Hello,

We are a toy company and want a small quadcopter in the shape of a flying saucer, for children and beginners who fly in the living room and, on still dry days, in the garden. It should look like a film spaceship with a clear front and back. Coloured lights must show from both sides, and the middle should glow. We plan on 100,000 a year.

It may be up to 220 mm across and 55 mm high, to suit our gift box, and at most 100 g ready to fly. We want 7 minutes of hover from one charge, in air of up to 40 °C. Our own 2.4 GHz remote will fly it at up to 50 m.

Beginners hit walls and land tilted on hard floors, and it has to fly again afterwards. The propeller tips must be guarded all the way round and the outer edge should be soft. A propeller that jams must shut the motors off by itself. The craft will be sold under EN 71-1 and EN 62115.

The battery has to come out without tools, with the cell itself closed off from the child. It charges outside or inside the craft through the USB micro-B lead that we already pack, within two hours. A broken propeller should be replaceable at home with a small screwdriver.

We are plastic moulders and toy assemblers. Our moulds open straight, without side cores, and final assembly is done by hand with screwdrivers and small presses.

Please send us a design that we can tool.

Regards,
Product manager, flying toys

---

## What the hover asks for

I budget 75 g: motors 13, battery 18, frame, feet and belly cover 14, foam, cannons and dome 13, rails and strips 8, rotors 4, board and wiring 5.

Each rotor then lifts 18.8 g, or 0.184 N. A 57 mm propeller moves air at √(0.184 / (2 × 1.2 × 0.00259)) = 5.4 m/s, which is 1.0 W of ideal power. Small blades reach perhaps 55 %, so I count on 1.8 W. At about 13,200 rpm that is 1.3 mN m.

Two landings set the structure: tilted, on one motor, and flat on the legs, for which I assume 30 g.

## Four ducts and a battery in one disc

| Choice | Option | Result |
|---|---|---|
| Rotor plan | **Diamond, 48.5 and 57.5 mm from the middle** | 52 mm between the far pair of ducts; the 49.6 mm battery fits |
| | Square, same 75 mm spacing | 43 mm between ducts; the battery does not fit |
| | Square at 57.5 mm | Fits, but two arms grow from 29 to 38 mm free length: 31 % more root moment |
| Drive | **Geared 2.36:1** | 1.2 A a motor in hover |
| | Direct, same motor and propeller | 1.3 / 0.53 = 2.5 A against 1.7 A rated; about 4.5 W a motor instead of 2.8 W |
| Body | **Foam disc on a plastic frame** | 13 g with cannons and dome; soft edge |
| | Hard 0.9 mm shell | About 18 g for the upper skin alone |
| Battery | **Hooks in and swings up** | Needs no length beyond the bay |
| | Slides in lengthwise | A motor foot stands 22 mm beyond its end; it needs about 50 |

The diamond's levers are unequal, so the controller must weight its commands. Like-handed rotors stand opposite each other. The styling is turned 45° to the arms, so nose and tail lie between ducts.

The ducts are 63 mm at the waist, 2.8 mm clear of the tips. Near the disc's edge the skin falls to less than 1 mm above the tips of the two outer rotors. A foam rim 3 mm thick therefore stands 2.5 mm above them there, and the left rail carries it on where its ear reaches the duct. Even a limp blade would rise only 1.7 mm in flight: 1.3 mm of droop pulled straight, and 0.07 × 20 / 115 × 29 = 0.4 mm by its lift, against a centrifugal 115 N mm per radian.

## The geared rotor

The motor is a 7 × 20 mm coreless type, 18,000 rpm/V, so it gives 0.53 mN m/A. At 1.7 A, through 11 and 26 teeth and with about 15 % lost, the rotor gets 0.53 × 1.7 × 2.36 × 0.85 = 1.8 mN m. Hover needs 1.3. Full throttle draws 2.15 A, above the rating, so it is for climbs only.

Module 0.3 puts the centres 5.55 mm apart. The pinion is shifted by +0.25 and the gear by −0.25; unshifted, the gear's tips would meet the pinion's flanks below its base circle and dig into its roots.

A hardened 1.47 mm shaft runs in two oiled bronze bushes of 1.5 mm bore. Its head carries the lift: 0.37 N on 4.0 mm² is 0.09 MPa, at about 2 m/s. Two flats on the gear drive the propeller, and one screw holds it.

## Arms that meet the floor

Frame, arms and motor pods are one PC-ABS moulding. Each arm is a channel 3.3 mm wide and 3 mm high, open downward for the motor's leads, with a 10 mm gusset at its root.

In a tilted landing a foot touches first, and its arm bends until a leg and the rim take over. As a plain cantilever (I ≈ 5.2 mm⁴, 29 mm from a long arm's root to the foot's outer edge) an arm takes 3 × 2300 × 5.2 / 29³ = 1.5 N/mm. With legs only 1.8 mm longer than the feet, a foot would give 7.0 mm, so about 10 N. At the gusset's tip that is 10 × 19 / 3.1 = 61 MPa, about the yield of PC-ABS.

The legs therefore reach 7.8 mm below the feet. From a leg's edge to the rim the floor then climbs 29.5 mm in 72, and the foot's edge lies 27 mm along, so the foot gives 29.5 × 27 / 72 − 7.8 = 3.3 mm. That is 5 N and 5 × 19 / 3.1 = 31 MPa, half the yield. A leg that takes 10 N sideways sees 10 × 22.9 / 15.8 = 14 MPa. The gusset and the stiff pod leave only 11 to 14 mm of the arm to bend freely, which raises the force; the body's thin wall gives, which lowers it. With gusset, pod and wall all rigid it would be 3 × 2300 × 5.2 × 3.3 / (19³ − 7.7³) = 18.5 N and 113 MPa, far past the yield. So half the yield isn't shown: the bending has to be worked out with the real gusset and wall, and if it comes out too high, a shorter gusset must let more of the arm bend. The real force has to be measured. This is the tightest point of the structure. The legs leave 55 − 54.2 = 0.8 mm of height in hand. I size the feet for 10 N for now; if the bending gives a higher force, they must be sized for that.

## Battery, latch and current

A 3.7 V, 0.5 Ah cell holds 1.85 Wh. At 13.5 W in hover, lights included, that is 8.2 minutes to empty and about 7 in use.

Full throttle takes 4 × 2.15 + 0.34 = 8.9 A. The cell allows 12.5 A, and two 5 A blades to each pole allow 10 A. A blocked motor is estimated at 6.3 A, so its plug is a 6.5 A type; the controller stops all four after 50 ms above 3 A.

The module hooks two prongs into the belly cover and swings up to a latch 12 mm wide. At its 1.3 mm stop the latch strains 1.5 × 1.35 × 1.3 / 12.4² = 1.7 %. A 30 g landing puts 5.3 N on the 18 g module.

## How the pieces are made

At 100,000 a year nearly every piece earns a mould. Straight opening asks for draft on nearly every wall, channels and pockets open downward, and overhanging details as separate pieces.

| Pieces | Material | Process |
|---|---|---|
| Disc | Foam (expanded polypropylene) | Moulded, parted at the waist, cored from below |
| Frame | PC-ABS | Injection moulded |
| Belly cover, battery case and lid, cannons, turret, button | ABS | Injection moulded; steel wedges of the mould pass through the cover's windows |
| Dome | Red clear PC | Injection moulded, polished tool |
| Light rails | Natural PP | Injection moulded |
| Propellers, feet | PP | Injection moulded |
| Pinion / rotor gear | Acetal / PA6 | Injection moulded |
| Rotor shaft | Stainless steel 420 | Cold headed, hardened, ground |
| Three circuit boards | FR4 | Etched, placed, reflowed |
| Barometer pad | Open-cell foam | Die cut |

Bought: motors, bushes, LED strips, cell, connectors, power switch, USB socket and 24 tapping screws.

## Leads

Motor leads rise through a groove in the foot and run along the arm, where nibs 1.05 mm apart pinch the 1.2 mm pair. All four motors are alike; the plugs' lead order sets their direction. Strip leads run through the foam to the nose end of each rail. The aerial is a 31 mm quarter wave along the frame's wall.

## Assembly and repair

1. Press the bushes into the frame, the pinions on the motors and the motors into their cups.
2. Pass the shafts up, press the gears on and screw the feet on.
3. Put strips, rails, cannons and turret on the foam.
4. Glue the foam to the frame. The dome's two screws clamp it.
5. Fit pad, flight board, plugs, and the belly cover with its button.
6. Screw the propellers on. Small pips mark the clockwise blades and pods.
7. Hook in the battery module, which comes finished.

A propeller is one screw. A motor is the foot's screw, four cover screws and a plug.

## Against the brief

| Target | Verdict |
|---|---|
| 220 × 55 mm | Met: 200 mm across the rails, 54.2 mm from the legs to the dome |
| 100 g | Met on the budget: 75 g; weigh first samples |
| 7 minutes of hover | To be tested: 7.2 estimated, little in hand; if it falls short, the cell must be larger |
| Air of 40 °C | Missed, see below |
| 50 m range | To be tested |
| Tilted landings, wall hits | Tilted: not shown, 31 to 113 MPa in the arms against a yield of about 61; work out the gusset and wall, then test. Wall hits: to be tested |
| Guarded tips, soft edge | Tips: met. The ring is closed, 2.8 mm clear and at least 2.3 mm higher than the tips, which can rise 1.7 mm in flight. Edge partly: thin flexible PP rails cover the foam on both flanks. Is that soft enough for you? |
| Jam shuts off | To be tested with the firmware |
| EN 71-1, EN 62115 | To be tested; the blades are open from above and below. If a finger can be hurt there, each duct needs a light grille above and below, the upper one removable to change the propeller. They cost lift and use up the hover time in hand, so a thicker cell, charged faster, must come with them |
| Battery without tools, cell closed off | Latch: opens by hand, at about 4 N and 0.8 mm. Its life isn't shown: check the 1.7 % at the stop against the ABS maker's limit for repeated bending; above that, the leaf must be thinner. Cell: met. The welded case keeps fingers out. Slots through its face would let a pin reach the pouch, so they are blind grooves with 0.75 mm of wall behind them. These cool less; to be tested |
| USB charge in 2 hours | To be tested: 0.5 Ah / 0.3 A = 100 minutes, plus the taper at the end. If that takes over 20 minutes, the charge board must give more current. The socket faces down, so inside the craft it charges upside down |
| Clear front and back | Met: ribbed notch and mouth at the nose, nozzles and fins at the tail |
| Lights both sides, glowing middle | Met: ten LEDs a side over 116°, dome lit from the board |
| Propeller changed at home | Met: one screw |
| Straight moulds, hand assembly | Moulds met. Assembly missed: the battery needs soldering and an ultrasonic welder, and the foam, cannons and turret are glued. A battery maker must supply the module finished; can your line take glue for the foam? |
| 100,000 a year | Met by the processes chosen |

Weak spots; the first and the last must change, and the lift has to be measured:

- **Heat in the battery's head.** In a steady hover at 45 °C the protection board's copper is estimated at about 120 °C and the cell's pads at 95 °C, and that with slots through the battery's face; the blind grooves cool less. A flight ends after 7 minutes; measure it then, with the battery's face closed. The board needs thicker copper and switches of lower resistance, until the pads stay within the cell maker's limit to the end of a hover in air of 40 °C.
- **Lift.** I estimate 33 g a rotor on a half-full cell, 1.8 times the weight. It needs a thrust stand; if the lift is too low, blades or gearing must change.
- **Open gear trays.** Hair and grit can reach the teeth. Each tray needs a cover that leaves the hub free.

The model that follows has neither the cooler board nor grilles nor tray covers. Please don't cut moulds until the battery's board runs cooler, the gear trays have covers, and a prototype has stood tilted landings and shown whether the ducts need grilles.

design.py (build123d, millimetres) builds the pieces and their assembly, and ends with product, the parts list, where each made piece names the folder of its shop programs. Its other words: bodies: what moves as one, the first standing still; joins: how the copies of a body hold; joints: a tree, each at 0 in the pose drawn; stops: copies that meet at the end of a range; couples: gears, screws, belts and cables; followers: pushed along until they touch; cables: drawn only; order: each copy with the way it comes from, and how far; show: about six seconds of the product at work; yearly: how many are made in a year; spec: the ratings, loads, sizes and flows of such a product; turn: leaves its place by turning; drives: what moves each axis; balances: it walks, flies, swims or balances. Part 1 of 3:

FILE: design.py
import math
from functools import cache

from build123d import *


# ---------------------------------------------------------------- layout
# The rotors stand on a diamond, on the X and Y axes. The foam's styling lies at 45 degrees to them: the disc and
# what it carries are drawn about the disc's own axis, nose toward -Y, and are turned into place by STYLE.
DISC_R = 100
SIDE_ARM, LONG_ARM = 48.5, 57.5
STYLE_TURN = -45
STYLE = Rot(0, 0, STYLE_TURN)
ROTORS = {  # distance, bearing, hand (1 is anticlockwise from above)
    "right": (SIDE_ARM, 0, 1), "far": (LONG_ARM, 90, -1), "left": (SIDE_ARM, 180, 1), "near": (LONG_ARM, 270, -1)}
DUCT_D = 63
DRAFT, FOAM_DRAFT = 1, 1.5
WALL, DEEP_WALL = 0.9, 1.1
INNER_R, OUTER_R, ROOT_R = 0.5, 1.5, 0.3  # inside and outside where moulded walls meet, and at the roots of ribs

# tapping screws for plastics
SCREW_D, SCREW_L, SCREW_HEAD_D, SCREW_HEAD_H = SCREW = 1.4, 5, 2.7, 1.15
HUB_SCREW_D, HUB_SCREW_L, HUB_HEAD_D, HUB_HEAD_H = HUB_SCREW = 1.2, 4, 2.3, 1
PILOT_D, DOME_PILOT_D, HUB_PILOT_D, PILOT_DEPTH, CLEAR_D, BOSS_D = 1.1, 1.2, 0.95, 5.6, 1.7, 3

# ---------------------------------------------------------------- foam disc
WAIST_Z = 27  # the widest line of the foam
RAIL_IN_R, RAIL_TOP_Z, RAIL_BOTTOM_Z, RAIL_T = 93.5, 30.8, 23.5, 0.75
LIP_R = 96.5
SEAM_Z = RAIL_BOTTOM_Z + RAIL_T
SKIN_IN = (70.2, 37)  # the outer skin falls from here to the rail
WEB_Z = 34
DECK = [(0, WEB_Z), (49.6, WEB_Z + 0.8), (50, 37), (55, 39.3), (65.3, 36.9), (66.8, 38.6), (70, 37.9), SKIN_IN]
BELLY = [(71, 20), (60, 18), (35, 15), (0, 15)]
FOAM_WALL, FOAM_ROOF, HOLLOW_R, HOLLOW_FRONT = 3.1, 3.7, (36, 90.2), -76  # pockets in the underside
HOLLOW_REAR = [(DISC_R, 76.4), (44.5, 76.4), (36, 72.7), (21, 69.8), (0, 68)]
FENCE_Z = 33.8  # top of the rims that guard the blades where the skin lies low
VANES, VANE_START, VANE_H = 30, 2, 1.5
VANE_SWEEP = [(17, 0), (29, 3), (40, 8), (50.5, 13.5)]  # radius, lag in degrees
COLLAR = [(19.8, 30.6, WEB_Z - 1), (19.6, 30.4, 36.4), (14.2, 22.6, 40)]  # half width, half length, height
WELL, VAULT = (10, 18), (14.5, 25, 35.5)  # under the dome and under the collar
EMBLEM_Y, EMBLEM_D, EMBLEM_Z = -56.5, 16, 40.2
NOSE_BUTTON_Y, NOSE_BUTTON = -72.2, [(12.4, 1), (9, 1.7), (4.6, 2.6)]  # diameter, height over the skin
SIDE_BUTTON_X, SIDE_BUTTON = 60.7, [(8, -1), (4, -0.1)]
HATCH_AT, HATCH = (79.2, -43.6), [(9, 0.9), (5.6, 1.6)]
OVAL_X, OVAL, OVAL_Z, OVAL_TILT = 53, (4, 9.5), 39.6, 10
GILL_X, GILL_Y, GILL_L, GILL_W = (25, 31.6), -76.5, 10.5, 2
SHINGLES, SHINGLE_PITCH, SHINGLE_START, LINE_DEPTH, LINE_W = 3, 6.7, -34, 0.7, 0.8
PANEL_LINES = [((43, -66), (43, -82.5)), ((67.5, 21.7), (84, 28.5)), ((65.7, 58.5), (65.7, 65.5)), ((43.5, 70.5), (46, 78))]
DECK_LINE = [(55.5, -4.4), (60, -5.2), (60, -4.4), (65, -6), (65, -6.8), (59.2, -5.2), (59.2, -6), (55.5, -5.2)]
VENT_Y, VENT_L, VENT_W, VENT_SLATS, VENT_PITCH = 61, 24, 5.4, 8, 2.6
BROW, BROW_Y = (27.4, 13), -93.6  # half width and depth of the notch in the nose
NOSE_SIDE = [(-78, 32.2), (-84, 31.8), (-90, 30.8), (-93.8, 29.4), (-95.8, 27.9), (-96.2, WAIST_Z)]
NOSE_RIBS, NOSE_RIB_X, NOSE_RIB_PITCH = 7, 9.6, 2.5
SCOOP_R, SCOOP_Z = 9, 28
NOSE_POCKET = (15, -86, -72)  # half width, from, to
MOUTH = [(14.6, -99), (13.8, -93), (11.6, -89.4), (8, -89.2), (4, -91.2), (0, -92)]
MOUTH_LIP_W, MOUTH_LIP_H = 0.9, 0.25
TAIL_EDGE = [(48.3, 83.2), (43, 79.2), (35, 75.8), (21, 73), (0, 72)]
FIN = [(23, 70), (47.4, 76), (46.6, 83.4), (32, 90.2), (23, 87.6)]
FIN_RIBS, FIN_RIB_X, FIN_RIB_PITCH, FIN_ROOT_Z, FIN_TIP_Z = 8, 25.6, 2.7, 32.6, 29.6
TAIL_PLATE_Y, TAIL_PLATE_Z, TAIL_BOTTOM_Z = 85.5, 30.4, 25
NOZZLE = [(10.2, 68), (10.4, 85), (9.6, 85.4), (9.6, 86.2), (11.9, 86.6), (12, 90), (10.8, 95.5)]  # radius, place
NOZZLE_FLUTES = 18
NOZZLE_POCKET = (6.5, 71.5, 92.3)  # half width, from, to
JET_X, JET_Z = 18.8, 28.6
JET = [(3.2, 70), (3.4, 77), (4.3, 79), (4.4, 82.7), (4, 83), (4.5, 83.3), (4.5, 88), (3.9, 90.3)]
PIPE_X, PIPE_R, PIPE_Y = 11.9, 1.9, (83, 90.5)
TURRET_Y, TURRET_SEAT_Z, TURRET_TOP_Z, TURRET_D, TURRET_CAP_L, TURRET_CAP_T = 76.6, 29, 44, 8.4, 14, 1.2
TURRET_RIB_X, TURRET_RIB_W, TURRET_RIB_Z = 5.8, 2.6, 34.5

# ---------------------------------------------------------------- cannons
CANNON_X, CANNON_FOOT_Z, CANNON_LEAN = 84.2, 30, 14
BARREL = [(-31.2, -29.2, 6.8, 37.9), (-30, -23, 6.1, 37.6), (-23.5, -21.5, 6.5, 37.8), (-22, -4, 5.8, 37.4)]  # from, to, width, top
BREECH, BREECH_Z = [(84.2, -21), (91.2, -10.6), (90.6, -9.4), (91.2, 5.9), (81, 7.6), (81, -7), (83, -10)], 38.1
BLOCK, BLOCK_Z = [(81.6, 6.4), (92.4, 4.6), (92.4, 13), (88, 16.6), (81.6, 16.6)], 37.9
HOUSING, HOUSING_Z = [(69.8, -6.6), (85.4, -12.4), (85.4, 9.8), (74, 7.8), (69.8, 2.6)], 39.4
DIAL_AT, DIAL_D, KNOB_AT, KNOB_D = (77.9, 0.2), 7, (85.2, 12.6), 6
RAM_X, RAM_Y, RAM_W, RAM_Z, RAM_RINGS = 79.8, (6, 16.8), 5.2, 37.4, (11.4, 14)
STUB_X, STUB_Y, STUB_W, STUB_Z = 84.4, (15.6, 18.4), 3.2, 37.2
CANNON_PEGS, PEG_D, PEG_ROOT_Z, PEG_END_Z = [(CANNON_X, -26), (CANNON_X, -12), (86.4, 6)], 1.8, 36.9, 28.5

# ---------------------------------------------------------------- dome
DOME, DOME_H, DOME_T = (13.3, 21.4), 8.2, 1.1
DOME_Z = COLLAR[-1][2]
DOME_SEAM_X, DOME_BAND_H, DOME_POST_Y = 6.8, 1.8, 11.5

# ---------------------------------------------------------------- light rails
RAIL_FROM, RAIL_TO = -73, 60
TAB_ANGLES, TAB_R, TAB_D = (-67, -23, 23, 56), 90, 7
CATCH_ANGLES, CATCH_W, CATCH_H = (-47, -23, 23, 47), 5, 1.6
POST_D = 3.2
LEDS, LED_FIRST, LED_PITCH, LED_Z = 10, -66, 12.85, 26.6
STRIP_W, STRIP_T, STRIP_TAIL, LED_SIZE, LED_H = 4, 0.3, 3, 2, 0.9  # the tail is in degrees
STRIP_PAD_PITCH, STRIP_PAD_ANGLE = 1.1, LED_FIRST - STRIP_TAIL + 0.6  # plus, data in and ground, at the nose's end of each strip

# ---------------------------------------------------------------- propellers
PROP_R, BLADES, BLADE_AT = 29, 3, 40.5
HUB_D, HUB_TOP_Z, HUB_SEAT_Z = 4.5, 33, 32
BLADE_PLAN = [(0, -0.9), (PROP_R + 0.1, -0.6), (PROP_R - 1.2, 7.5), (8.8, 8.3), (3.2, 2.4), (0, 1)]  # along, toward the trailing edge
BLADE_STATIONS = [(-0.5, 28, 0, 1.2), (9, 22.5, 0.1, 1.05), (PROP_R + 1, 14, 1.3, 0.92)]  # radius, angle, droop, thickness
BLADE_Z, BLADE_CAMBER, BLADE_CREST_Y = 32.65, 1.2, 4
AEROFOIL = [(0, 0.32), (0.08, 0.78), (0.3, 1), (0.75, 0.86), (1, 0.35)]  # shares of the chord and of the thickness
PIP_D, PIP_H, PIP_R = 1.4, 0.4, 11  # a pip under each clockwise blade and pod tells the hands apart
SPIGOT_D, SPIGOT_FLATS, SPIGOT_PLAY, SPIGOT_TOP_Z = 2.9, 2.4, 0.05, 31.2

# ---------------------------------------------------------------- frame
FRAME_TOP_Z, FRAME_PART_Z, FRAME_BOTTOM_Z = WAIST_Z, 23, 18
CEILING_Z = FRAME_TOP_Z - WALL
BODY = [(14, 8), (19.5, 19), (19.5, 25), (12.5, 28.6)]  # one quarter, under the foam
BODY_END_Y, BODY_WALL = LONG_ARM - DUCT_D / 2, 1.05
BODY_CORNER_R = 0.75  # inside, in plan
ARM_W, ARM_TOP_Z, ARM_EDGE_R = 3.3, 26, 0.6
GUSSET_L, GUSSET_H = 10, 3.5  # under each arm's root
BUTTRESS_W, BUTTRESS_T, KNEE_L = 7, 1.2, 4  # inside the wall behind each side arm
CHANNEL_W, GRIP_W, GRIPS = 1.4, 1.05, (15, 24)  # nibs so far from the rotor pinch the leads
POCKET_PLAY = 0.1
# The strips' leads leave the body under the nose's web, part in the pocket behind the nose and come out at the strips' ends
LEAD_ANGLE, LEAD_GROOVE_W, LEAD_GRIP_W, FEED_ANGLE, FEED_HEADING = -132, 2.6, 1.6, -71, -53
LUG_X, LUG_D = 3.7, 2.6
TOWER_D, TOWER_BORE, LIGHT_HOLE_D = 6.1, 3.8, 15
LEG_X, LEG_Y = 14.5, 25.3
COVER_SCREWS = [(sx * LEG_X, sy * LEG_Y) for sx in (1, -1) for sy in (1, -1)]

# ---------------------------------------------------------------- drives
MODULE, PINION_TEETH, GEAR_TEETH, SHIFT = 0.3, 11, 26, 0.25
PINION_BACKLASH, GEAR_BACKLASH, DEDENDUM = 0.04, 0.08, 1.45  # the teeth run free with the centres 0.1 close and the nylon swollen
RATIO = GEAR_TEETH / PINION_TEETH
CENTRES = MODULE * (PINION_TEETH + GEAR_TEETH) / 2
PINION_Z, GEAR_Z, TOOTH_LEAD = (24.3, 27.2), (24.8, 26.8), 0.4
THRUST_D, THRUST_Z = 3.4, 24.55  # the gear's thrust collar
TRAY_R, TRAY_TOP_Z, TRAY_FLOOR_Z = 6.3, 27.4, 24
CUP_R, CUP_BOTTOM_Z, CUP_RIBS, PINION_HOLE_D = 4.7, 15, 6, 4.8
FOOT_BOSS_X, FOOT_BOSS_TOP_Z, FOOT_T = 7.1, 24, 0.8
TUBE_D, TUBE_BOTTOM_Z, BUSH_SEAT = 4.5, 16.8, 1.8
MOTOR_D, MOTOR_L, MOTOR_SHAFT_D, MOTOR_SHAFT_L, MOTOR_CAP_D, MOTOR_CAP_L = 7, 20, 1, 4.2, 6, 1.5  # 0720 coreless
MOTOR_BOTTOM_Z = FRAME_PART_Z - MOTOR_L
FOOT_R, FOOT_STEP_Z, FOOT_Z = MOTOR_D / 2 + 0.08, MOTOR_BOTTOM_Z + MOTOR_CAP_L - 0.2, 1.8
BUSH_BORE, BUSH_D, BUSH_L, BUSH_FLANGE_D, BUSH_FLANGE_T = 1.5, 2.5, 2, 3.3, 0.4
SHAFT_D, SHAFT_END_D, SHAFT_HEAD_D, SHAFT_HEAD_H, SHAFT_Z = BUSH_BORE - 0.03, 1.2, 2.7, 0.6, (16.2, 26.9)
# On the diameter: a bore is tight by PRESS, and the crests of its knurl or ribs bite by CRUSH
PRESS, PINION_PRESS, CRUSH, KNURL_RIDGES, LEAD_IN = 0.04, 0.01, 0.1, 6, 0.3
# 18,000 rpm/V and 0.45 ohm through the gears. A rotor lifts 21 g at 14,000 rpm, 33 g on a half-full cell and 38 g on a full one.
TOP_RPM, ROTOR_NM, ROTOR_STALL_NM = 18500, 0.0018, 0.007
VOLTS, MOTOR_AMPS, STRIP_AMPS = 3.7, 2.15, 0.17  # the currents are those of full throttle on a full cell
PEAK_AMPS = len(ROTORS) * MOTOR_AMPS + 2 * STRIP_AMPS

# ---------------------------------------------------------------- flight board and what plugs into it
BOARD_Z, BOARD_T = 21.6, 0.8
BOARD = [(12.3, 8.3), (17.3, 18.3), (17.3, 21.1), (12.5, 24.3)]  # one quarter
BOARD_SCREWS, BOARD_POSTS, BOARD_HOLE_D = [(-13.8, -15.8), (13.2, 19.2)], [(-11.3, 21.3), (12.4, -21.4)], 1.8
BOARD_PEG_AT, BOARD_PEG_D, BOARD_PEG_HOLE_D = (5.2, 22.7), 1.2, 1.3  # places the blades, and its post takes their push
SOCKET_L, SOCKET_H, PIN_PITCH = 4.5, 1.6, 1.2  # Molex Pico-EZmate
LOCK_SOCKET, LOCK_PLUG, LOCK_H, LOCK_PITCH = (-3.4, 4.2, 8), (-1.6, 5.2, 4.8), 2, 2  # Molex Pico-Lock 2.0: back, front and width
MOTOR_SOCKETS = {"right": (7.2, 8.3, 270), "far": (-3.8, 12.6, 90), "left": (-7.2, -8.3, 90), "near": (3.8, -12.6, 270)}  # x, y, way of the leads
STRIP_SOCKETS = {"right": (-4.1, -20.6, 180), "left": (-11, -20.6, 180)}
WIRE_D, WIRE_Z = 0.6, BOARD_Z - 1
KEY_AT, KEY_D, KEY_FLANGE_D, KEY_BOTTOM_Z, KEY_GUIDE_Z, KEY_GAP = (LEG_X, -17.6), 3, 4.2, 2.4, 8, 0.5
SWITCH, SWITCH_H, PLUNGER_D, SWITCH_TRAVEL = (3, 2.5, 1.2), 1.6, 1.5, 0.15  # Omron B3U
KEY_TRAVEL = KEY_GAP + SWITCH_TRAVEL
BAROMETER_AT, PAD, PAD_R = (7.6, -15.6), (5, 3), 0.8
AERIAL_AT, AERIAL_L = (-7.8, 22), 31

# ---------------------------------------------------------------- belly cover
COVER_Z = FRAME_BOTTOM_Z - DEEP_WALL
BAY_PLAY, FRONT_PLAY, REAR_PLAY, CHEEK_Z, STIRRUP_Z = 0.2, 0.1, 0.35, 14, 2.5
GUIDE_Y, GUIDE_D, GUIDE_Z = 21, 1.6, (9, 11.5)  # two ribs centre the battery's head before the blades meet
# The latch frees at about 4 N and 0.8 mm, and meets its stop at 1.3 mm.
LATCH_W, LATCH_T, LATCH_END_Z, LATCH_BARB, BARB_W, LATCH_TRAVEL = 12, (1.35, 1.05), 2.5, 0.8, 6, 1.3
SHROUD_X, SHROUD_Y, SHROUD_Z = 7.8, 28.1, 4.5  # the inside of the wall round the latch
BAY_VENTS, BAY_VENT, BAY_VENT_PITCH = 4, (30, 3.8), 5.6  # let the flight board's heat out
# The craft lands on four legs round the cover's screws. In a tilted landing a leg and the rim touch once a foot has given 3.3 mm.
LEG_D, LEG_BORE, LEG_END_Z = 5.6, 3, -6

# ---------------------------------------------------------------- battery module
BATTERY_L, BATTERY_W, BATTERY_TOP_Z, BATTERY_SEAM_Z, BATTERY_FACE_Z = 49.6, 23, COVER_Z - BAY_PLAY, 7.3, 4.9
BATTERY_END_DRAFT, BATTERY_CORNER_R, CASE_WALL, LID_STEP, LID_T = 6, 1.7, 1.05, 0.25, 1.15
DIRECTOR_H, DIRECTOR_FLANK, DIRECTOR_TIP = 0.4, 30, 0.06  # the ultrasonic weld melts this ridge right down, over the whole rim
HEAD_L, HEAD_Z, NOTCH_W, NOTCH_DEPTH = 8.4, 2, 7, 0.9
FINGER_RIB_X, FINGER_HOLLOW = 6.4, 1.3
LAMP_X, LAMP_HOLE_D = 6.3, 1.2  # the charge lamp looks along its board, straight out of this hole
PRONG_X, PRONG_W, PRONG_L, PRONG_T = 5.6, 3, 2.5, 2
GROOVE, GROOVE_PITCH, GROOVE_ROWS, GROOVE_Y, GROOVE_DEPTH = (1, 2), (2.35, 2.7), 11, -18, 0.4  # blind, so that no pin reaches the pouch
CELL, CELL_Y, PARTITION_Y = (20, 38, 9), -22.3, 16.8  # 902038 pouch in a room of 20.7 x 39
LINK, LINK_PITCH, LINK_X, LINK_Z = (3.8, 2.1, 2.5), 1.27, 6.75, 8.7  # pin header between the two boards
LINK_PLAY = 0.3  # the partition is notched round the header's pins, which are clipped to 1 mm and end short of the cell's side
GUARD, GUARD_Y, GUARD_Z = (20.2, 8.1), 21.1, 7.5  # protection board: size, parts side, lower edge
GUARD_CLIP = 0.4  # its upper corners lead into the slots and clear the case's fillets
CHARGER, CHARGER_Y, CHARGER_Z = (18.2, 6.8), GUARD_Y - LINK[2], 3.1  # charge board, facing it
USB, USB_MOUTH = (7.5, 2.5, 5), (6.9, 1.85)  # USB micro-B receptacle
USB_FLANGE, USB_FLANGE_L, USB_PLAY = 0.25, 0.5, 0.2  # its shell flares at the mouth
BLADE_X, BLADE_COUNT, BLADE_SPACING, CONTACT, CONNECTOR = 5.2, 4, 2, (0.4, 2, 3), (8, 3.5, 4)
CELL_PADS, SENSOR_PAD = [(-4.5, 13.6), (-7.8, 13.6)], (-8, 10.8)  # x and z of plus, minus and the thermistor's lead


# ================================================================ helpers
LOW = (Align.CENTER, Align.CENTER, Align.MIN)


def tan(angle):
    return math.tan(math.radians(angle))


def polar(r, angle):
    return r * math.cos(math.radians(angle)), r * math.sin(math.radians(angle))


def level(z):
    return Plane.XY.offset(z)


def mirrored(half):
    """A row of points that ends on the Y axis, with its mirror image."""
    return half + [(-x, y) for x, y in half[-2::-1]]


def outline(points, radius=0, plane=Plane.XY):
    """A polygon, its corners rounded."""
    area = sum(a[0] * b[1] - b[0] * a[1] for a, b in zip(points, points[1:] + points[:1]))
    with BuildSketch(plane) as sketch:
        Polygon(*(points if area > 0 else points[::-1]), align=None)
        if radius:
            fillet(sketch.vertices(), radius)
    return sketch.sketch


def oblong(x0, x1, y0, y1, z=0, radius=0):
    return outline([(x0, y0), (x1, y0), (x1, y1), (x0, y1)], radius, level(z))


def oval(a, b, z, x=0):
    with BuildSketch(Plane((x, 0, z))) as sketch:
        Ellipse(a, b)
    return sketch.sketch


def stud(x, y, d, z0, z1, draft=0, mode=Mode.ADD):
    """A round boss or hole, d across at z0, that narrows by the draft toward z1."""
    r0, r1 = d / 2, d / 2 - abs(z1 - z0) * tan(draft)
    with Locations((x, y, min(z0, z1))):
        if draft:
            Cone(*((r0, r1) if z1 > z0 else (r1, r0)), abs(z1 - z0), align=LOW, mode=mode)
        else:
            Cylinder(r0, abs(z1 - z0), align=LOW, mode=mode)


def brick(x0, x1, y0, y1, z0, z1, mode=Mode.ADD):
    with Locations(((x0 + x1) / 2, (y0 + y1) / 2, (z0 + z1) / 2)):
        Box(abs(x1 - x0), abs(y1 - y0), abs(z1 - z0), mode=mode)


def drafted(sketch, amount, draft):
    """A level sketch drawn up, or down if amount is negative, narrowing by the draft."""
    wide = sketch.face().outer_wire()
    narrow = wide.offset_2d(-abs(amount) * tan(draft), kind=Kind.INTERSECTION)
    return Solid.make_loft([wide, Pos(0, 0, amount) * narrow], ruled=True)


def top_edges(part):
    return part.faces().sort_by(Axis.Z)[-1].edges()


def rounded_room(sketch, amount, draft, radius=INNER_R):
    """A drafted hollow, rounded where its walls meet its far end."""
    with BuildPart() as room:
        add(drafted(sketch, amount, draft))
        fillet(room.faces().sort_by(Axis.Z)[-1 if amount > 0 else 0].edges(), radius)
    return room.part


def post(x, y, d, z0, z1, radius=INNER_R, arc=360):
    """A drafted boss, d across where it stands on a wall at z0, with a rounded root; or the sector of one that faces +X."""
    r, rise = d / 2, z1 - z0
    foot = (r - radius * tan(DRAFT), z0 + math.copysign(radius, rise))
    with BuildPart(mode=Mode.PRIVATE) as boss:
        with BuildSketch(Plane.XZ.rotated((0, 0, -arc / 2))):
            with BuildLine():
                side = Line((r - abs(rise) * tan(DRAFT), z1), foot)
                TangentArc(foot, (r + radius, z0), tangent=side % 1)
                Polyline((r + radius, z0), (0, z0), (0, z1), side @ 0)
            make_face()
        revolve(axis=Axis.Z, revolution_arc=arc)
    add(Pos(x, y) * boss.part)


def skin_z(r):
    """Height of the disc's outer skin."""
    return SKIN_IN[1] + (r - SKIN_IN[0]) * (RAIL_TOP_Z - SKIN_IN[1]) / (RAIL_IN_R - SKIN_IN[0])


def turned(profile, start=0, arc=360):
    """A profile of (radius, height) swept about Z."""
    with BuildPart() as solid:
        revolve(outline(profile, plane=Plane.XZ.rotated((0, 0, start))), Axis.Z, arc)
    return solid.part


def over_skin(depth=0):
    """All that lies above the outer skin, and that deep in it."""
    return turned([(r, skin_z(r) - depth) for r in (SKIN_IN[0] + 0.3, DISC_R + 5)] + [(DISC_R + 5, 50), (SKIN_IN[0] + 0.3, 50)])


def under_skin(rise=0):
    return turned([(r, skin_z(r) + rise) for r in (50, DISC_R + 5)] + [(DISC_R + 5, 0), (50, 0)])


def rotor_place(name):
    """A rotor's axis at z = 0, with X pointing outboard."""
    distance, bearing, _ = ROTORS[name]
    return Rot(0, 0, bearing) * Pos(distance, 0, 0)


def body_outline(z, inset=0):
    """The frame's body: waisted between the side ducts, its ends flush with the other two."""
    right = [(x, -y) for x, y in BODY[::-1]] + BODY
    with BuildSketch(level(z)) as sketch:
        with BuildLine():
            for s in (1, -1):
                side = [(s * x, s * y) for x, y in right]
                Polyline(*side)
                ThreePointArc(side[-1], (0, s * BODY_END_Y), (-side[-1][0], side[-1][1]))
        make_face()
        if inset:
            offset(amount=-inset, kind=Kind.INTERSECTION)
    return sketch.sketch


def tab_outline(angle, z, grow=0):
    """One of the round ears by which a rail grips the foam."""
    r, neck, root = TAB_D / 2 + grow, TAB_D / 2 - 0.3 + grow, RAIL_IN_R + 0.6
    with BuildSketch(level(z).rotated((0, 0, angle))) as sketch:
        with BuildLine():
            ThreePointArc((TAB_R + 1.2, neck), (TAB_R - r, 0), (TAB_R + 1.2, -neck))
            for s in (1, -1):
                ThreePointArc((TAB_R + 1.2, s * neck), (TAB_R + 2.6, s * (neck + 0.4)), (RAIL_IN_R - 0.1, s * (neck + 2.2)))
            Polyline((RAIL_IN_R - 0.1, neck + 2.2), (root, neck + 2.2), (root, -neck - 2.2), (RAIL_IN_R - 0.1, -neck - 2.2))
        make_face()
    return sketch.sketch


# ================================================================ foam disc
def vane():
    """One step of the turbine pattern on the webs."""
    pitch, sections = 360 / VANES, []
    for r, lag in VANE_SWEEP:
        z, w = WEB_Z + 0.8 * r / 50, 2 * r * tan(pitch / 2) * 0.86
        sections.append(Rot(0, 0, -lag) * outline([(0.5, z - 0.3), (0, z + VANE_H), (-w, z - 0.3)], plane=Plane.YZ.offset(r)))
    with BuildPart() as step:
        loft(sections)
    return step.part


def panel_cuts():
    """Gills, shingles and panel lines of the right half, sunk along the skin."""
    with BuildPart() as cuts:
        for (x0, y0), (x1, y1) in PANEL_LINES:
            with BuildSketch(level(WAIST_Z)):
                SlotCenterPoint(((x0 + x1) / 2, (y0 + y1) / 2), (x1, y1), LINE_W)
            extrude(amount=15)
        with BuildSketch(level(WAIST_Z)):
            with Locations(*[(x, GILL_Y) for x in GILL_X]):
                SlotOverall(GILL_L, GILL_W, rotation=90)
        extrude(amount=15)
        add(over_skin(LINE_DEPTH), mode=Mode.INTERSECT)
        for k in range(SHINGLES + 1):
            edge = SHINGLE_START - k * SHINGLE_PITCH
            ends = [(edge, LINE_DEPTH), (edge - (SHINGLE_PITCH - 0.3 if k < SHINGLES else 1), -0.05)]
            loft([outline([(72, skin_z(72) - d), (93.2, skin_z(93.2) - d), (93.2, 40), (72, 40)], plane=Plane.XZ.rotated((0, 0, a))) for a, d in ends])
    return cuts.part


def button(x, y, steps):
    """Round steps whose tops lie parallel to the skin."""
    discs = []
    for d, rise in steps:
        with BuildPart() as step:
            z = skin_z(math.hypot(x, y)) + rise
            stud(x, y, d + 0.3, z - 3.4, z + 3, 3)
            add(under_skin(rise), mode=Mode.INTERSECT)
        discs.append(step.part)
    return discs


def mouth(grow=0):
    edge = mirrored([(x + grow * x / MOUTH[0][0], y + grow) for x, y in MOUTH])
    with BuildSketch(level(20)) as plan:
        with BuildLine():
            Spline(*edge)
            Line(edge[0], edge[-1])
        make_face()
    return plan.sketch


def nose_side(rise=0):
    with BuildSketch(Plane.YZ) as side:
        with BuildLine():
            back = [(y, z + rise) for y, z in NOSE_SIDE]
            Spline(*back)
            Polyline(back[-1], *([NOSE_SIDE[-1]] if rise else []), (-95.6, 25.4), (-92, 24), (-78, RAIL_BOTTOM_Z), back[0])
        make_face()
    return side.sketch


def nose():
    """The ribbed claws in the notch, and the lip round the mouth."""
    half = BROW[0] - 0.3
    with BuildPart() as claws:
        extrude(nose_side(), half, both=True)
        with BuildSketch(Plane.YZ.offset(-0.35)):
            with BuildLine():
                floor = [(y + 0.3, z - 0.7) for y, z in NOSE_SIDE[:-2]] + [(-95.2, WAIST_Z + 0.3)]
                Spline(*floor)
                Polyline(floor[-1], (-99, floor[-1][1]), (-99, 40), (floor[0][0], 40), floor[0])
            make_face()
        cutter = extrude(amount=0.7, mode=Mode.PRIVATE)
        with Locations(*[(s * (NOSE_RIB_X + k * NOSE_RIB_PITCH), 0) for s in (1, -1) for k in range(NOSE_RIBS)]):
            add(cutter, mode=Mode.SUBTRACT)
        with BuildPart():
            extrude(nose_side(MOUTH_LIP_H), half, both=True)
            extrude(mouth(MOUTH_LIP_W), 20, dir=(0, 0, 1), mode=Mode.INTERSECT)
        with BuildSketch(Plane.XZ), Locations((0, SCOOP_Z + SCOOP_R)):
            Circle(SCOOP_R)
        extrude(amount=DISC_R, mode=Mode.SUBTRACT)
    return claws.part


def jet(profile):
    """A nozzle of revolution about Y, its end slightly pointed for draft."""
    r, y = profile[-1]
    with BuildPart() as body:
        revolve(outline([(0, profile[0][1]), *profile, (0, y + r * tan(3))]), Axis.Y)
    return body.part


def tail():
    """Two ribbed fins, the plate between them and three nozzles."""
    rear = max(y for _, y in FIN) + 1
    with BuildPart() as cluster:
        extrude(outline(FIN, plane=level(TAIL_BOTTOM_Z)), 12)
        slope = [(68, FIN_ROOT_Z + 0.6), (rear, FIN_TIP_Z), (rear, 40), (68, 40)]
        extrude(outline(slope, plane=Plane.YZ), 50, mode=Mode.SUBTRACT)
        for k in range(FIN_RIBS):
            groove = outline([(y, z - LINE_DEPTH) for y, z in slope], plane=Plane.YZ.offset(FIN_RIB_X + k * FIN_RIB_PITCH))
            extrude(groove, LINE_W / 2, both=True, mode=Mode.SUBTRACT)
        brick(0, FIN[0][0] + 0.5, 68, TAIL_PLATE_Y, TAIL_BOTTOM_Z, TAIL_PLATE_Z)
        with Locations((JET_X, 0, JET_Z)):
            add(jet(JET))
        brick(JET_X - 3.8, JET_X + 3.8, 80, JET[-1][1] - 0.1, WAIST_Z - 1, JET_Z)
        with BuildSketch(Plane.XZ.offset(-PIPE_Y[0])):
            with Locations((PIPE_X, TAIL_PLATE_Z - 1.4)):
                SlotOverall(4 * PIPE_R, 2 * PIPE_R, rotation=90)
        extrude(amount=PIPE_Y[0] - PIPE_Y[1])
        mirror(about=Plane.YZ)
        with BuildPart() as nozzle:
            add(jet(NOZZLE))
            for k in range(NOZZLE_FLUTES):  # flutes that stay open along the pull
                angle = (k + 0.5) * 360 / NOZZLE_FLUTES
                if abs(polar(1, angle)[1]) > 0.3:
                    flute = [(11.5, 86), (11.6, 90), (10.3, 96)]
                    vees = [outline([(r, 0), (r + 1.2, 2.2), (r + 1.2, -2.2)], plane=Plane.XZ.offset(-y)) for r, y in flute]
                    loft([Rot(0, angle, 0) * vee for vee in vees], ruled=True, mode=Mode.SUBTRACT)
            nozzle.part = nozzle.part.moved(Pos(0, 0, WAIST_Z))
    return cluster.part


def duct():
    with BuildPart() as bore:
        revolve(outline([(0, 0), (DUCT_D / 2 + WAIST_Z * tan(FOAM_DRAFT), 0), (DUCT_D / 2, WAIST_Z),
                         (DUCT_D / 2 + WAIST_Z * tan(FOAM_DRAFT), 2 * WAIST_Z), (0, 2 * WAIST_Z)], plane=Plane.XZ), Axis.Z)
    return bore.part


def fence(name, thickness):
    """A raised rim round a duct, drawn solid and about the disc's own axis."""
    x, y, _ = (Rot(0, 0, -STYLE_TURN) * rotor_place(name)).position
    with BuildPart() as rim:
        stud(x, y, DUCT_D + 2 * thickness, WAIST_Z, FENCE_Z, FOAM_DRAFT)
    return rim.part


def lead_groove(roof, grip):
    """A channel for leads along +X, open downward, with a narrow that pinches them."""
    with BuildPart() as groove:
        extrude(outline([(roof[-1][0], 0), (roof[0][0], 0), *roof], plane=Plane.XZ), LEAD_GROOVE_W / 2, both=True)
        for s in (1, -1):
            brick(grip - 1.5, grip + 1.5, s * LEAD_GRIP_W / 2, s * LEAD_GROOVE_W, 0, WEB_Z, Mode.SUBTRACT)
    return groove.part


def feed_place():
    """Where the right strip's leads come out of the foam, with X along them."""
    return Pos(*polar(LIP_R, FEED_ANGLE)) * Rot(0, 0, FEED_HEADING)


def feed_grooves():
    right = feed_place() * lead_groove([(-27, 24.6), (-16, 25.2), (-6, 28.1), (2, 28.1)], -16)
    return [right, right.mirror(Plane.YZ)]


def well(grow=0):
    """The shaft through which the board lights the dome."""
    with BuildPart() as shaft:
        loft([oval(WELL[0] + grow + flare, WELL[1] + grow + flare, z) for flare, z in ((0.5, WAIST_Z - 1), (0, DOME_Z))])
    return shaft.part


def hollows(grow=0):
    """The pockets between the ducts, in the collar, the nose and the big nozzle. Foam stays round the rails' posts and the cannons' pegs."""
    floor, (inner, outer), wall = 12, HOLLOW_R, FOAM_WALL - grow
    with BuildPart() as pockets:
        plan = mirrored([(DISC_R, HOLLOW_FRONT - grow)] + [(x, y + grow) for x, y in HOLLOW_REAR])
        add(drafted(outline(plan, plane=level(floor)), 25, FOAM_DRAFT))
        roof = [(outer - 0.3 + grow, skin_z(outer)), SKIN_IN, DECK[4], (57, 38.4), (53, DECK[2][1]), (50, DECK[1][1] + 0.5), (inner - grow, WEB_Z + 0.8)]
        add(turned([(inner - 0.8 - grow, 0), (outer + 0.5 + grow, 0)] + [(r, z - FOAM_ROOF + grow) for r, z in roof]), mode=Mode.INTERSECT)
        a, b, top = (size + grow for size in VAULT)
        loft([oval(a + 0.3, b + 0.3, FRAME_TOP_Z - 1), oval(a, b, top)])
        for name in ROTORS:
            x, y, _ = (Rot(0, 0, -STYLE_TURN) * rotor_place(name)).position
            stud(x, y, DUCT_D + 2 * wall + 1.2, 40, 0, 1, Mode.SUBTRACT)
        for s in (1, -1):
            for x, y in (polar(TAB_R, angle) for angle in TAB_ANGLES[1:]):
                stud(s * x, y, POST_D + 2 * wall + 1.2, 40, 0, 1, Mode.SUBTRACT)
            for x, y in CANNON_PEGS:
                half = PEG_D / 2 + wall + 0.2
                add(drafted(oblong(*sorted((s * (x - half), s * DISC_R)), y - half, y + half, 36, 3), PEG_END_Z - 0.3 - wall - 36, 1), mode=Mode.SUBTRACT)
        for (half, front, rear), above in ((NOSE_POCKET, SCOOP_Z), (NOZZLE_POCKET, TURRET_SEAT_Z)):
            add(drafted(oblong(-half, half, front, rear, floor, 3), above - FOAM_WALL - floor, FOAM_DRAFT))
    return [pocket for pocket in pockets.solids() if pocket.volume > 2000]


@cache
def make_disc():
    """The foam body. Its leather grain is a texture of the tool and is not drawn"""
    with BuildPart() as disc:
        rim = [(RAIL_IN_R - 0.1, skin_z(RAIL_IN_R - 0.1)), (RAIL_IN_R - 0.1, RAIL_TOP_Z - RAIL_T), (LIP_R, skin_z(LIP_R) - RAIL_T), (LIP_R, SEAM_Z),
               (RAIL_IN_R - 0.1, SEAM_Z), (RAIL_IN_R - 0.1, RAIL_BOTTOM_Z)]
        revolve(outline(DECK + rim + BELLY, plane=Plane.XZ), Axis.Z)
        with PolarLocations(0, VANES, VANE_START):
            add(vane())
        loft([oval(*row) for row in COLLAR], ruled=True)

        # panel lines, and the seats of the rails' ears
        half = panel_cuts()
        with BuildPart(mode=Mode.PRIVATE) as seats:
            for angle in TAB_ANGLES:
                extrude(tab_outline(angle, 0, 0.1), 40)
            add(turned([(80, SEAM_Z), (DISC_R, SEAM_Z), (DISC_R, skin_z(DISC_R) - RAIL_T), (80, skin_z(80) - RAIL_T)]), mode=Mode.SUBTRACT)
            for angle in TAB_ANGLES:
                stud(*polar(TAB_R, angle), POST_D + 0.4, 20, 35)
        for cut in (half, seats.part):
            add([cut, cut.mirror(Plane.YZ)], mode=Mode.SUBTRACT)

        # rims round the two outer ducts, open where the left rail's ear carries on the far one
        with BuildPart():
            add([fence(name, FOAM_WALL) for name in ("far", "near")])
            extrude(tab_outline(180 - TAB_ANGLES[-1], 0, 0.5), 40, mode=Mode.SUBTRACT)

        # hatches and buttons on both flanks
        for s in (1, -1):
            add(button(s * HATCH_AT[0], HATCH_AT[1], HATCH) + button(s * SIDE_BUTTON_X, 0, SIDE_BUTTON))
            loft([oval(OVAL[0] + 1.6, OVAL[1] + 0.8, WEB_Z, s * (OVAL_X - 0.8)), Pos(s * OVAL_X, 0, OVAL_Z) * Rot(0, -s * OVAL_TILT, 0) * oval(*OVAL, 0)])
            with BuildPart(mode=Mode.SUBTRACT):
                extrude(outline([(s * x, y) for x, y in DECK_LINE], plane=level(WEB_Z)), 8)
                add(turned([(r, z - LINE_DEPTH) for r, z in DECK[3:5]] + [(66, 30), (54, 30)]), mode=Mode.SUBTRACT)
            for x, y in CANNON_PEGS:
                stud(s * x, y, PEG_D, PEG_ROOT_Z, PEG_END_Z - 0.3, 0.7, Mode.SUBTRACT)

        # emblem and button ahead of the dome, vent behind it
        stud(0, EMBLEM_Y, EMBLEM_D + 0.6, WEB_Z, EMBLEM_Z, 3)
        with BuildSketch(Plane((0, EMBLEM_Y, EMBLEM_Z))):
            Circle(EMBLEM_D / 2 - 1.7)
            Circle(EMBLEM_D / 2 - 3.5, mode=Mode.SUBTRACT)
            with PolarLocations(EMBLEM_D / 2 - 2.4, 3, -30):
                Circle(3.1)
            Circle(EMBLEM_D / 2 - 1.7, mode=Mode.INTERSECT)
        extrude(amount=-LINE_DEPTH, mode=Mode.SUBTRACT)
        add(button(0, NOSE_BUTTON_Y, NOSE_BUTTON))
        with BuildPart(mode=Mode.SUBTRACT):
            with BuildSketch(Plane((0, VENT_Y, WEB_Z))):
                SlotOverall(VENT_L, VENT_W)
                with Locations((0, 0.9)), GridLocations(VENT_PITCH, 0, VENT_SLATS, 1):
                    Rectangle(VENT_PITCH / 2, VENT_W - 1.4, mode=Mode.SUBTRACT)
            extrude(amount=8)
            add(turned([(r, z - 1) for r, z in DECK[3:5]] + [(66, 30), (54, 30)]), mode=Mode.SUBTRACT)

        # nose: the notch, its claws, the scoop and the mouth under it
        with BuildPart(mode=Mode.SUBTRACT):
            loft([Pos(0, BROW_Y) * oval(BROW[0] + across, BROW[1] + back, z) for across, back, z in ((-1, -1.4, WAIST_Z), (2.5, 3.2, 39))])
            brick(-BROW[0] + 0.3, BROW[0] - 0.3, BROW_Y + 1, -DISC_R, 20, 40)
        add(nose())
        extrude(mouth(), 20, dir=(0, 0, 1), mode=Mode.SUBTRACT)

        # tail
        with BuildSketch(level(10)):
            with BuildLine():
                edge = mirrored(TAIL_EDGE)
                Spline(*edge)
                Polyline(edge[0], (edge[0][0] + 2, 87), (0, 120), (edge[-1][0] - 2, 87), edge[-1])
            make_face()
        extrude(amount=40, mode=Mode.SUBTRACT)
        add(tail())
        stud(0, TURRET_Y, TURRET_D + 0.3, TURRET_TOP_Z - TURRET_CAP_T, TURRET_SEAT_Z, 0.5, Mode.SUBTRACT)
        add(Pos(0, TURRET_Y, TURRET_SEAT_Z) * turret_ribs(0.1), mode=Mode.SUBTRACT)

        # ducts, the well under the dome, and the rooms of the frame and the leads
        add(well(), mode=Mode.SUBTRACT)
        square = Rot(0, 0, -STYLE_TURN)
        with Locations(*[square * rotor_place(name) for name in ROTORS]):
            add(duct(), mode=Mode.SUBTRACT)
        with BuildPart(mode=Mode.PRIVATE) as pocket:
            add(drafted(body_outline(10, -POCKET_PLAY - (FRAME_PART_Z - 10) * tan(DRAFT)), FRAME_TOP_Z - 10, DRAFT))
            add(drafted(oblong(-20, 20, -ARM_W / 2 - 0.5, ARM_W / 2 + 0.5, 10), ARM_TOP_Z + 0.2 - 10, DRAFT))
            for s in (1, -1):
                for half_width, top in ((BODY[-1][0], FRAME_TOP_Z), (LEG_X + LEG_D / 2 + 0.5, FRAME_BOTTOM_Z + 0.3)):
                    add(drafted(oblong(-half_width, half_width, s * 20, s * 34, 10), top - 10, DRAFT))
        add(square * pocket.part, mode=Mode.SUBTRACT)
        add(hollows(), mode=Mode.SUBTRACT)
        trunk = lead_groove([(24, BOARD_Z), (HOLLOW_R[0] + 4, BOARD_Z)], 33)
        add([Rot(0, 0, LEAD_ANGLE - STYLE_TURN) * trunk, *feed_grooves()], mode=Mode.SUBTRACT)
    return disc.part


# ================================================================ cannons, turret and dome
def ridge(x, y0, y1, width, top, draft=2):
    """A half-round barrel along Y on drafted flanks."""
    with BuildPart() as barrel:
        add(drafted(oblong(x - width / 2, x + width / 2, y0, y1, CANNON_FOOT_Z), top - CANNON_FOOT_Z, draft))
        fillet(barrel.edges().group_by(Axis.Z)[-1].filter_by(Axis.Y), 0.36 * width)
    return barrel.part


def leaning(z):
    """A top face that falls outboard, like the skin under it."""
    return Plane((CANNON_X, 0, z), z_dir=(tan(CANNON_LEAN), 0, 1))


def cannon_pocket(points, height, draft, roof):
    """A hollow under a leaning roof, rounded in all its corners."""
    with BuildPart() as pocket:
        add(drafted(outline(points, plane=level(CANNON_FOOT_Z)), height, draft))
        split(bisect_by=leaning(roof), keep=Keep.BOTTOM)
        fillet(pocket.edges().filter_by(lambda e: e.center().Z > CANNON_FOOT_Z + 1), INNER_R)
    return pocket.part


def cannon_tunnel(*sizes):
    """The hollow in a barrel, rounded where it meets the end walls."""
    with BuildPart() as tunnel:
        add(ridge(*sizes))
        ends = [face for face in tunnel.faces() if abs(face.normal_at().Y) > 0.9]
        fillet([edge for face in ends for edge in face.edges() if edge.center().Z > CANNON_FOOT_Z + 1], INNER_R)
    return tunnel.part


def cannon_room():
    """What the core leaves hollow in the right cannon."""
    with BuildPart() as room:
        muzzle, width, top = BARREL[0][0], BARREL[-1][2] - 2.1, BARREL[-1][3] - 1
        add(ridge(CANNON_X, muzzle - 1, muzzle + 1, width, top, 3.5))
        add(cannon_tunnel(CANNON_X, muzzle + 2, 0, width, top))
        inside = [(82.8, -6), (86.6, -14.2), (89.4, -9.6), (89.6, 5.2), (91, 6.6), (91, 12.4), (87.6, 15.2), (82.8, 15.2)]
        add(cannon_pocket(inside, BLOCK_Z - CANNON_FOOT_Z, 4, BLOCK_Z - 1.05))
        inside = [(71.1, -5.7), (88, -11.9), (88, 8.9), (74.7, 6.6), (71.1, 2.1)]
        add(cannon_pocket(inside, HOUSING_Z - 1.1 - CANNON_FOOT_Z, 18, BLOCK_Z - 1))
        add(cannon_tunnel(RAM_X, 0, RAM_Y[1] - 1.1, RAM_W - 2.1, RAM_Z - 1))
    return room.part


@cache
def make_cannon_right():
    """A thin glossy shell that lies on the foam's skin; a separate moulding on three pegs."""
    with BuildPart() as cannon:
        for y0, y1, width, top in BARREL:
            add(ridge(CANNON_X, y0, y1, width, top))
        add(ridge(RAM_X, *RAM_Y, RAM_W, RAM_Z))
        for y in RAM_RINGS:
            add(ridge(RAM_X, y, y + 1.4, RAM_W + 0.6, RAM_Z + 0.3))
        add(ridge(STUB_X, *STUB_Y, STUB_W, STUB_Z))
        for points, top, draft in ((BREECH, BREECH_Z, 3), (BLOCK, BLOCK_Z, 4)):
            with BuildPart() as block:
                add(drafted(outline(points, plane=level(CANNON_FOOT_Z)), top - CANNON_FOOT_Z + 1.5, draft))
                split(bisect_by=leaning(top), keep=Keep.BOTTOM)
                fillet(block.faces().sort_by(Axis.Z)[-1].edges().filter_by(lambda e: e.length > 4 and e.center().X > CANNON_X + 2), 0.6)
        with BuildPart(mode=Mode.SUBTRACT):  # the seam between breech and block
            (x0, y0), (x1, y1) = BLOCK[:2]
            extrude(outline([(x0 - 1, y0 + 0.4), (x1, y1 + 0.2), (x1, y1 + 1), (x0 - 1, y0 + 1.2)], plane=level(CANNON_FOOT_Z)), 12)
            split(bisect_by=leaning(BLOCK_Z - 0.1), keep=Keep.TOP)
        with BuildPart() as housing:
            add(drafted(outline(HOUSING, plane=level(CANNON_FOOT_Z)), HOUSING_Z - CANNON_FOOT_Z, 18))
            fillet(housing.edges().filter_by(lambda e: e.center().Z > CANNON_FOOT_Z + 1), 1)
        stud(*DIAL_AT, DIAL_D, HOUSING_Z - 1, HOUSING_Z + 0.7, 5)
        with BuildSketch(Plane((*DIAL_AT, HOUSING_Z + 0.2))):
            Rectangle(1.2, DIAL_D - 1.6)
        extrude(amount=1, mode=Mode.SUBTRACT)
        stud(*KNOB_AT, KNOB_D, BLOCK_Z - 1.2, BLOCK_Z + 1, 5)
        add(cannon_room(), mode=Mode.SUBTRACT)
        add(under_skin(), mode=Mode.SUBTRACT)
        for x, y in CANNON_PEGS:
            stud(x, y, PEG_D, PEG_ROOT_Z, PEG_END_Z, 0.7)
    return cannon.part


@cache
def make_cannon_left():
    with BuildPart() as cannon:
        add(make_cannon_right().mirror(Plane.YZ))
    return cannon.part


def turret_ribs(grow=0):
    """The two buttresses under the cap's wings."""
    x, y, top = TURRET_RIB_X + grow, TURRET_RIB_W / 2 + grow, TURRET_TOP_Z - TURRET_CAP_T
    return drafted(oblong(-x, x, -y, y, top - TURRET_SEAT_Z, 0.8), TURRET_RIB_Z - top, DRAFT)


@cache
def make_turret():
    """Sunk in the big nozzle. Its cap overhangs, so it is a moulding of its own"""
    height, cap = TURRET_TOP_Z - TURRET_SEAT_Z, TURRET_CAP_T
    with BuildPart() as turret:
        stud(0, 0, TURRET_D + 0.2, height - cap, 0, 0.5)
        add(turret_ribs())
        with BuildSketch(level(height - cap)):
            Circle(TURRET_D / 2 + 0.6)
            Polygon((-TURRET_CAP_L / 2, -1), (0, -5), (TURRET_CAP_L / 2, -1), (TURRET_CAP_L / 2, 1), (0, 5), (-TURRET_CAP_L / 2, 1), align=None)
            Ellipse(TURRET_CAP_L / 2, TURRET_D / 2 + 0.5, mode=Mode.INTERSECT)
        extrude(amount=cap)
        with BuildSketch(level(height)):
            Circle(3.7)
            Circle(3.1, mode=Mode.SUBTRACT)
        extrude(amount=-0.3, mode=Mode.SUBTRACT)
        stud(0, 0, TURRET_D - 2, 0, height - cap, 0.5, Mode.SUBTRACT)
    return turret.part


def blister(inset=0):
    """Half an ellipsoid on z = 0: the dome's outside, or a skin that far under it."""
    with BuildPart() as half:
        with BuildSketch(Plane.XY):
            Ellipse(DOME[0] - inset, DOME[1] - inset)
            split(bisect_by=Plane.YZ)
        revolve(axis=Axis.Y, revolution_arc=-180)
        scale(by=(1, 1, (DOME_H - inset) / (DOME[0] - inset)), about=(0, 0, 0))
    return half.part


@cache
def make_dome():
    """Red polycarbonate; its two posts are screwed to the frame's towers and hold the foam down."""
    with BuildPart() as dome:
        add(blister())
        with BuildPart(mode=Mode.SUBTRACT):  # two seams
            for s in (1, -1):
                brick(s * DOME_SEAM_X - 0.2, s * DOME_SEAM_X + 0.2, -DOME[1], DOME[1], 1, DOME_H)
            add(blister(0.15), mode=Mode.SUBTRACT)
        loft([oval(DOME[0] + grow, DOME[1] + grow, z) for grow, z in ((0.1, 0), (0, DOME_BAND_H))])
        with BuildPart(mode=Mode.SUBTRACT):
            add(blister(DOME_T))
            for s in (1, -1):
                stud(0, s * DOME_POST_Y, BOSS_D + 0.5, DOME_H, -1, DRAFT, Mode.SUBTRACT)
        for s in (1, -1):
            stud(0, s * DOME_POST_Y, DOME_PILOT_D, 0, PILOT_DEPTH, mode=Mode.SUBTRACT)
    return dome.part


# ================================================================ light rails
def rail_profile(inset=0):
    """The upper rail's outside, from its inner edge over the shoulder down to the seam."""
    r, shoulder = DISC_R - inset, DISC_R - 2.2
    return [(TAB_R - TAB_D, skin_z(TAB_R - TAB_D) - inset), (shoulder, skin_z(shoulder) - inset), (r - 0.1, 27.4), (r, SEAM_Z)]


def catch_notches():
    notch = drafted(oblong(DISC_R - 2, DISC_R + 1, -CATCH_W / 2 - 0.3, CATCH_W / 2 + 0.3, SEAM_Z), CATCH_H + 0.1, 5)
    return [Rot(0, 0, angle) * notch for angle in CATCH_ANGLES]

def rail_ends():
    """Two walls that close the strip's channel."""
    _, b, c, e = rail_profile(RAIL_T / 2)
    r, arc = LIP_R + 0.2, math.degrees(RAIL_T / LIP_R)
    section = [(r + 0.1, SEAM_Z), e, c, (c[0] - 0.55, c[1] + 1.15), b, (r, skin_z(r) - RAIL_T / 2)]
    return [turned(section, start, arc) for start in (RAIL_FROM, RAIL_TO - arc)]


@cache
def make_upper_rail_right():
    """Milky diffuser over the strip. Four posts pass through the foam and take the lower rail's screws."""
    with BuildPart() as rail:
        with BuildSketch(Plane.XZ.rotated((0, 0, RAIL_FROM))):
            with BuildLine():
                for inset in (0, RAIL_T):
                    a, b, c, d = rail_profile(inset)
                    TangentArc(b, c, tangent=Line(a, b) % 1)
                    Line(c, d)
                for k in (0, -1):
                    Line(rail_profile()[k], rail_profile(RAIL_T)[k])
            make_face()
        revolve(axis=Axis.Z, revolution_arc=RAIL_TO - RAIL_FROM)
        with BuildSketch():
            Circle(RAIL_IN_R)
            add([tab_outline(angle, 0) for angle in TAB_ANGLES], mode=Mode.SUBTRACT)
        extrude(amount=40, mode=Mode.SUBTRACT)
        for angle in TAB_ANGLES:
            with BuildPart():
                stud(*polar(TAB_R, angle), POST_D, 32.5, SEAM_Z, DRAFT)
                add(over_skin(RAIL_T / 2), mode=Mode.SUBTRACT)
            pilot(*polar(TAB_R, angle), SEAM_Z, SEAM_Z + PILOT_DEPTH + 0.6)
        add(rail_ends())
        add(catch_notches(), mode=Mode.SUBTRACT)
    return rail.part


@cache
def make_lower_rail_right():
    """Closes the rail from below."""
    with BuildPart() as rail:
        add(turned([(RAIL_IN_R, RAIL_BOTTOM_Z), (DISC_R - 0.3, RAIL_BOTTOM_Z), (DISC_R, SEAM_Z), (RAIL_IN_R, SEAM_Z)], RAIL_FROM, RAIL_TO - RAIL_FROM))
        for angle in TAB_ANGLES:
            extrude(tab_outline(angle, RAIL_BOTTOM_Z), RAIL_T)
            stud(*polar(TAB_R, angle), CLEAR_D + 0.2, RAIL_BOTTOM_Z, SEAM_Z, mode=Mode.SUBTRACT)
        lug = math.degrees(CATCH_W / DISC_R)
        section = [(DISC_R - RAIL_T, SEAM_Z), (DISC_R, SEAM_Z), (DISC_R - 0.1, SEAM_Z + CATCH_H), (DISC_R - RAIL_T, SEAM_Z + CATCH_H)]
        for angle in CATCH_ANGLES:
            add(turned(section, angle - lug / 2, lug))
    return rail.part


@cache
def make_upper_rail_left():
    with BuildPart() as rail:
        add(make_upper_rail_right().mirror(Plane.YZ))
        with BuildPart():  # the foam's rim carried on over the ear that reaches the far duct
            extrude(tab_outline(180 - TAB_ANGLES[-1], 0, -0.1), 40)
            add(fence("far", 1.6), mode=Mode.INTERSECT)
            add(over_skin(RAIL_T / 2), mode=Mode.INTERSECT)
    return rail.part


@cache
def make_lower_rail_left():
    with BuildPart() as rail:
        add(make_lower_rail_right().mirror(Plane.YZ))
    return rail.part


@cache
def make_led_strip():
    """A flexible strip of ten addressable LEDs, bent to the foam's rim and centred on +X; its input pads are at the -Y end."""
    span = (LEDS - 1) * LED_PITCH
    with BuildPart() as strip:
        add(turned([(r, LED_Z + z * STRIP_W / 2) for r, z in ((LIP_R, -1), (LIP_R + STRIP_T, -1), (LIP_R + STRIP_T, 1), (LIP_R, 1))], -span / 2 - STRIP_TAIL, span + 2 * STRIP_TAIL))
        with Locations((0, 0, LED_Z)), PolarLocations(LIP_R + STRIP_T + LED_H / 2 - 0.05, LEDS, -span / 2, span, endpoint=True):
            Box(LED_H + 0.1, LED_SIZE, LED_SIZE)
        with Locations(Rot(0, 0, STRIP_PAD_ANGLE - LED_FIRST - span / 2)), Locations(*[(LIP_R + STRIP_T, 0, LED_Z + k * STRIP_PAD_PITCH) for k in (-1, 0, 1)]):
            Box(0.2, 1.6, 0.8)
    return strip.part


# ================================================================ propellers
def camber(station, y):
    """Height of the blade's middle line."""
    _, angle, droop, _ = station
    return BLADE_Z - droop - y * tan(angle) - BLADE_CAMBER * ((y - BLADE_CREST_Y) / 6) ** 2


def blade_section(x, top, bottom):
    with BuildSketch(Plane.YZ.offset(x)) as section:
        with BuildLine():
            Spline(*top)
            Spline(*bottom)
            Line(top[0], bottom[0])
            Line(top[-1], bottom[-1])
        make_face()
    return section.sketch


def aerofoil(station):
    """A cambered section between the blade's two long edges, thin at both."""
    x, thickness = station[0], station[-1]
    lead, trail = (y0 + (x - x0) * (y1 - y0) / (x1 - x0) + spare for (x0, y0), (x1, y1), spare in ((*BLADE_PLAN[:2], -0.06), (*BLADE_PLAN[2:4], 0.06)))
    chord = [(lead + along * (trail - lead), share * thickness / 2) for along, share in AEROFOIL]
    return blade_section(x, *([(y, camber(station, y) + s * half) for y, half in chord] for s in (1, -1)))


def blade_plan(z):
    with BuildSketch(level(z)) as plan:
        Polygon(*BLADE_PLAN, align=None)
        for corner, radius in zip(BLADE_PLAN[1:5], (3.2, 1.8, 1.2, 3)):
            fillet(plan.vertices().sort_by_distance(corner)[0], radius)
    return plan.sketch


def spigot_outline(z, grow=0):
    """Round with two flats: they drive the propeller, and its screw carries no torque."""
    with BuildSketch(level(z)) as section:
        Circle(SPIGOT_D / 2 + grow)
        Rectangle(SPIGOT_FLATS + 2 * grow, HUB_D, mode=Mode.INTERSECT)
    return section.sketch


@cache
def rotor():
    """Clockwise from above: each blade's straight, high edge leads. The screw draws the hub down on the gear's wheel."""
    with BuildPart() as propeller:
        with BuildPart(mode=Mode.PRIVATE) as blade:
            loft([aerofoil(station) for station in BLADE_STATIONS])
            extrude(blade_plan(20), 20, mode=Mode.INTERSECT)
        stud(0, 0, HUB_D, GEAR_Z[1], HUB_TOP_Z)
        fillet(propeller.edges().sort_by(Axis.Z)[-1], 0.3)
        with PolarLocations(0, BLADES):
            add(blade.part)
        stud(0, 0, HUB_HEAD_D + 0.3, HUB_SEAT_Z, HUB_TOP_Z + 1, mode=Mode.SUBTRACT)
        stud(0, 0, HUB_SCREW_D + 0.3, SPIGOT_TOP_Z, HUB_SEAT_Z, mode=Mode.SUBTRACT)
        extrude(spigot_outline(SPIGOT_TOP_Z, SPIGOT_PLAY), -5, mode=Mode.SUBTRACT)
    return propeller.part


@cache
def make_propeller_cw():
    with BuildPart() as propeller:
        add(rotor())
        z = camber(BLADE_STATIONS[1], 1)
        with PolarLocations(0, BLADES):
            stud(PIP_R, 1, PIP_D, z, z - BLADE_STATIONS[1][-1] / 2 - PIP_H, 5)
    return propeller.part


@cache
def make_propeller_ccw():
    with BuildPart() as propeller:
        add(rotor().mirror(Plane.XZ))
    return propeller.part


# ================================================================ frame
def egg(z, inset=0):
    """The outline of a gear tray: round the shaft, and round the motor inboard of it."""
    big, small = TRAY_R - inset, CUP_R - inset
    angle = math.degrees(math.acos((small - big) / CENTRES))
    (ax, ay), (bx, by) = polar(big, angle), polar(small, angle)
    with BuildSketch(level(z)) as sketch:
        with BuildLine():
            ThreePointArc((ax, -ay), (big, 0), (ax, ay))
            ThreePointArc((bx - CENTRES, by), (-CENTRES - small, 0), (bx - CENTRES, -by))
            for s in (1, -1):
                Line((ax, s * ay), (bx - CENTRES, s * by))
        make_face()
    return sketch.sketch


def bore(d, z0, z1):
    """A seat on the Z axis, with a lead-in at both ends."""
    r, mouth = d / 2, (d + LEAD_IN) / 2
    add(turned([(0, z0), (mouth, z0), (r, z0 + LEAD_IN), (r, z1 - LEAD_IN), (mouth, z1), (0, z1)]), mode=Mode.SUBTRACT)


def pilot(x, y, z0, z1):
    """A screw's drafted hole, from below."""
    stud(x, y, PILOT_D + 0.05, z0, z1, 0.7, Mode.SUBTRACT)
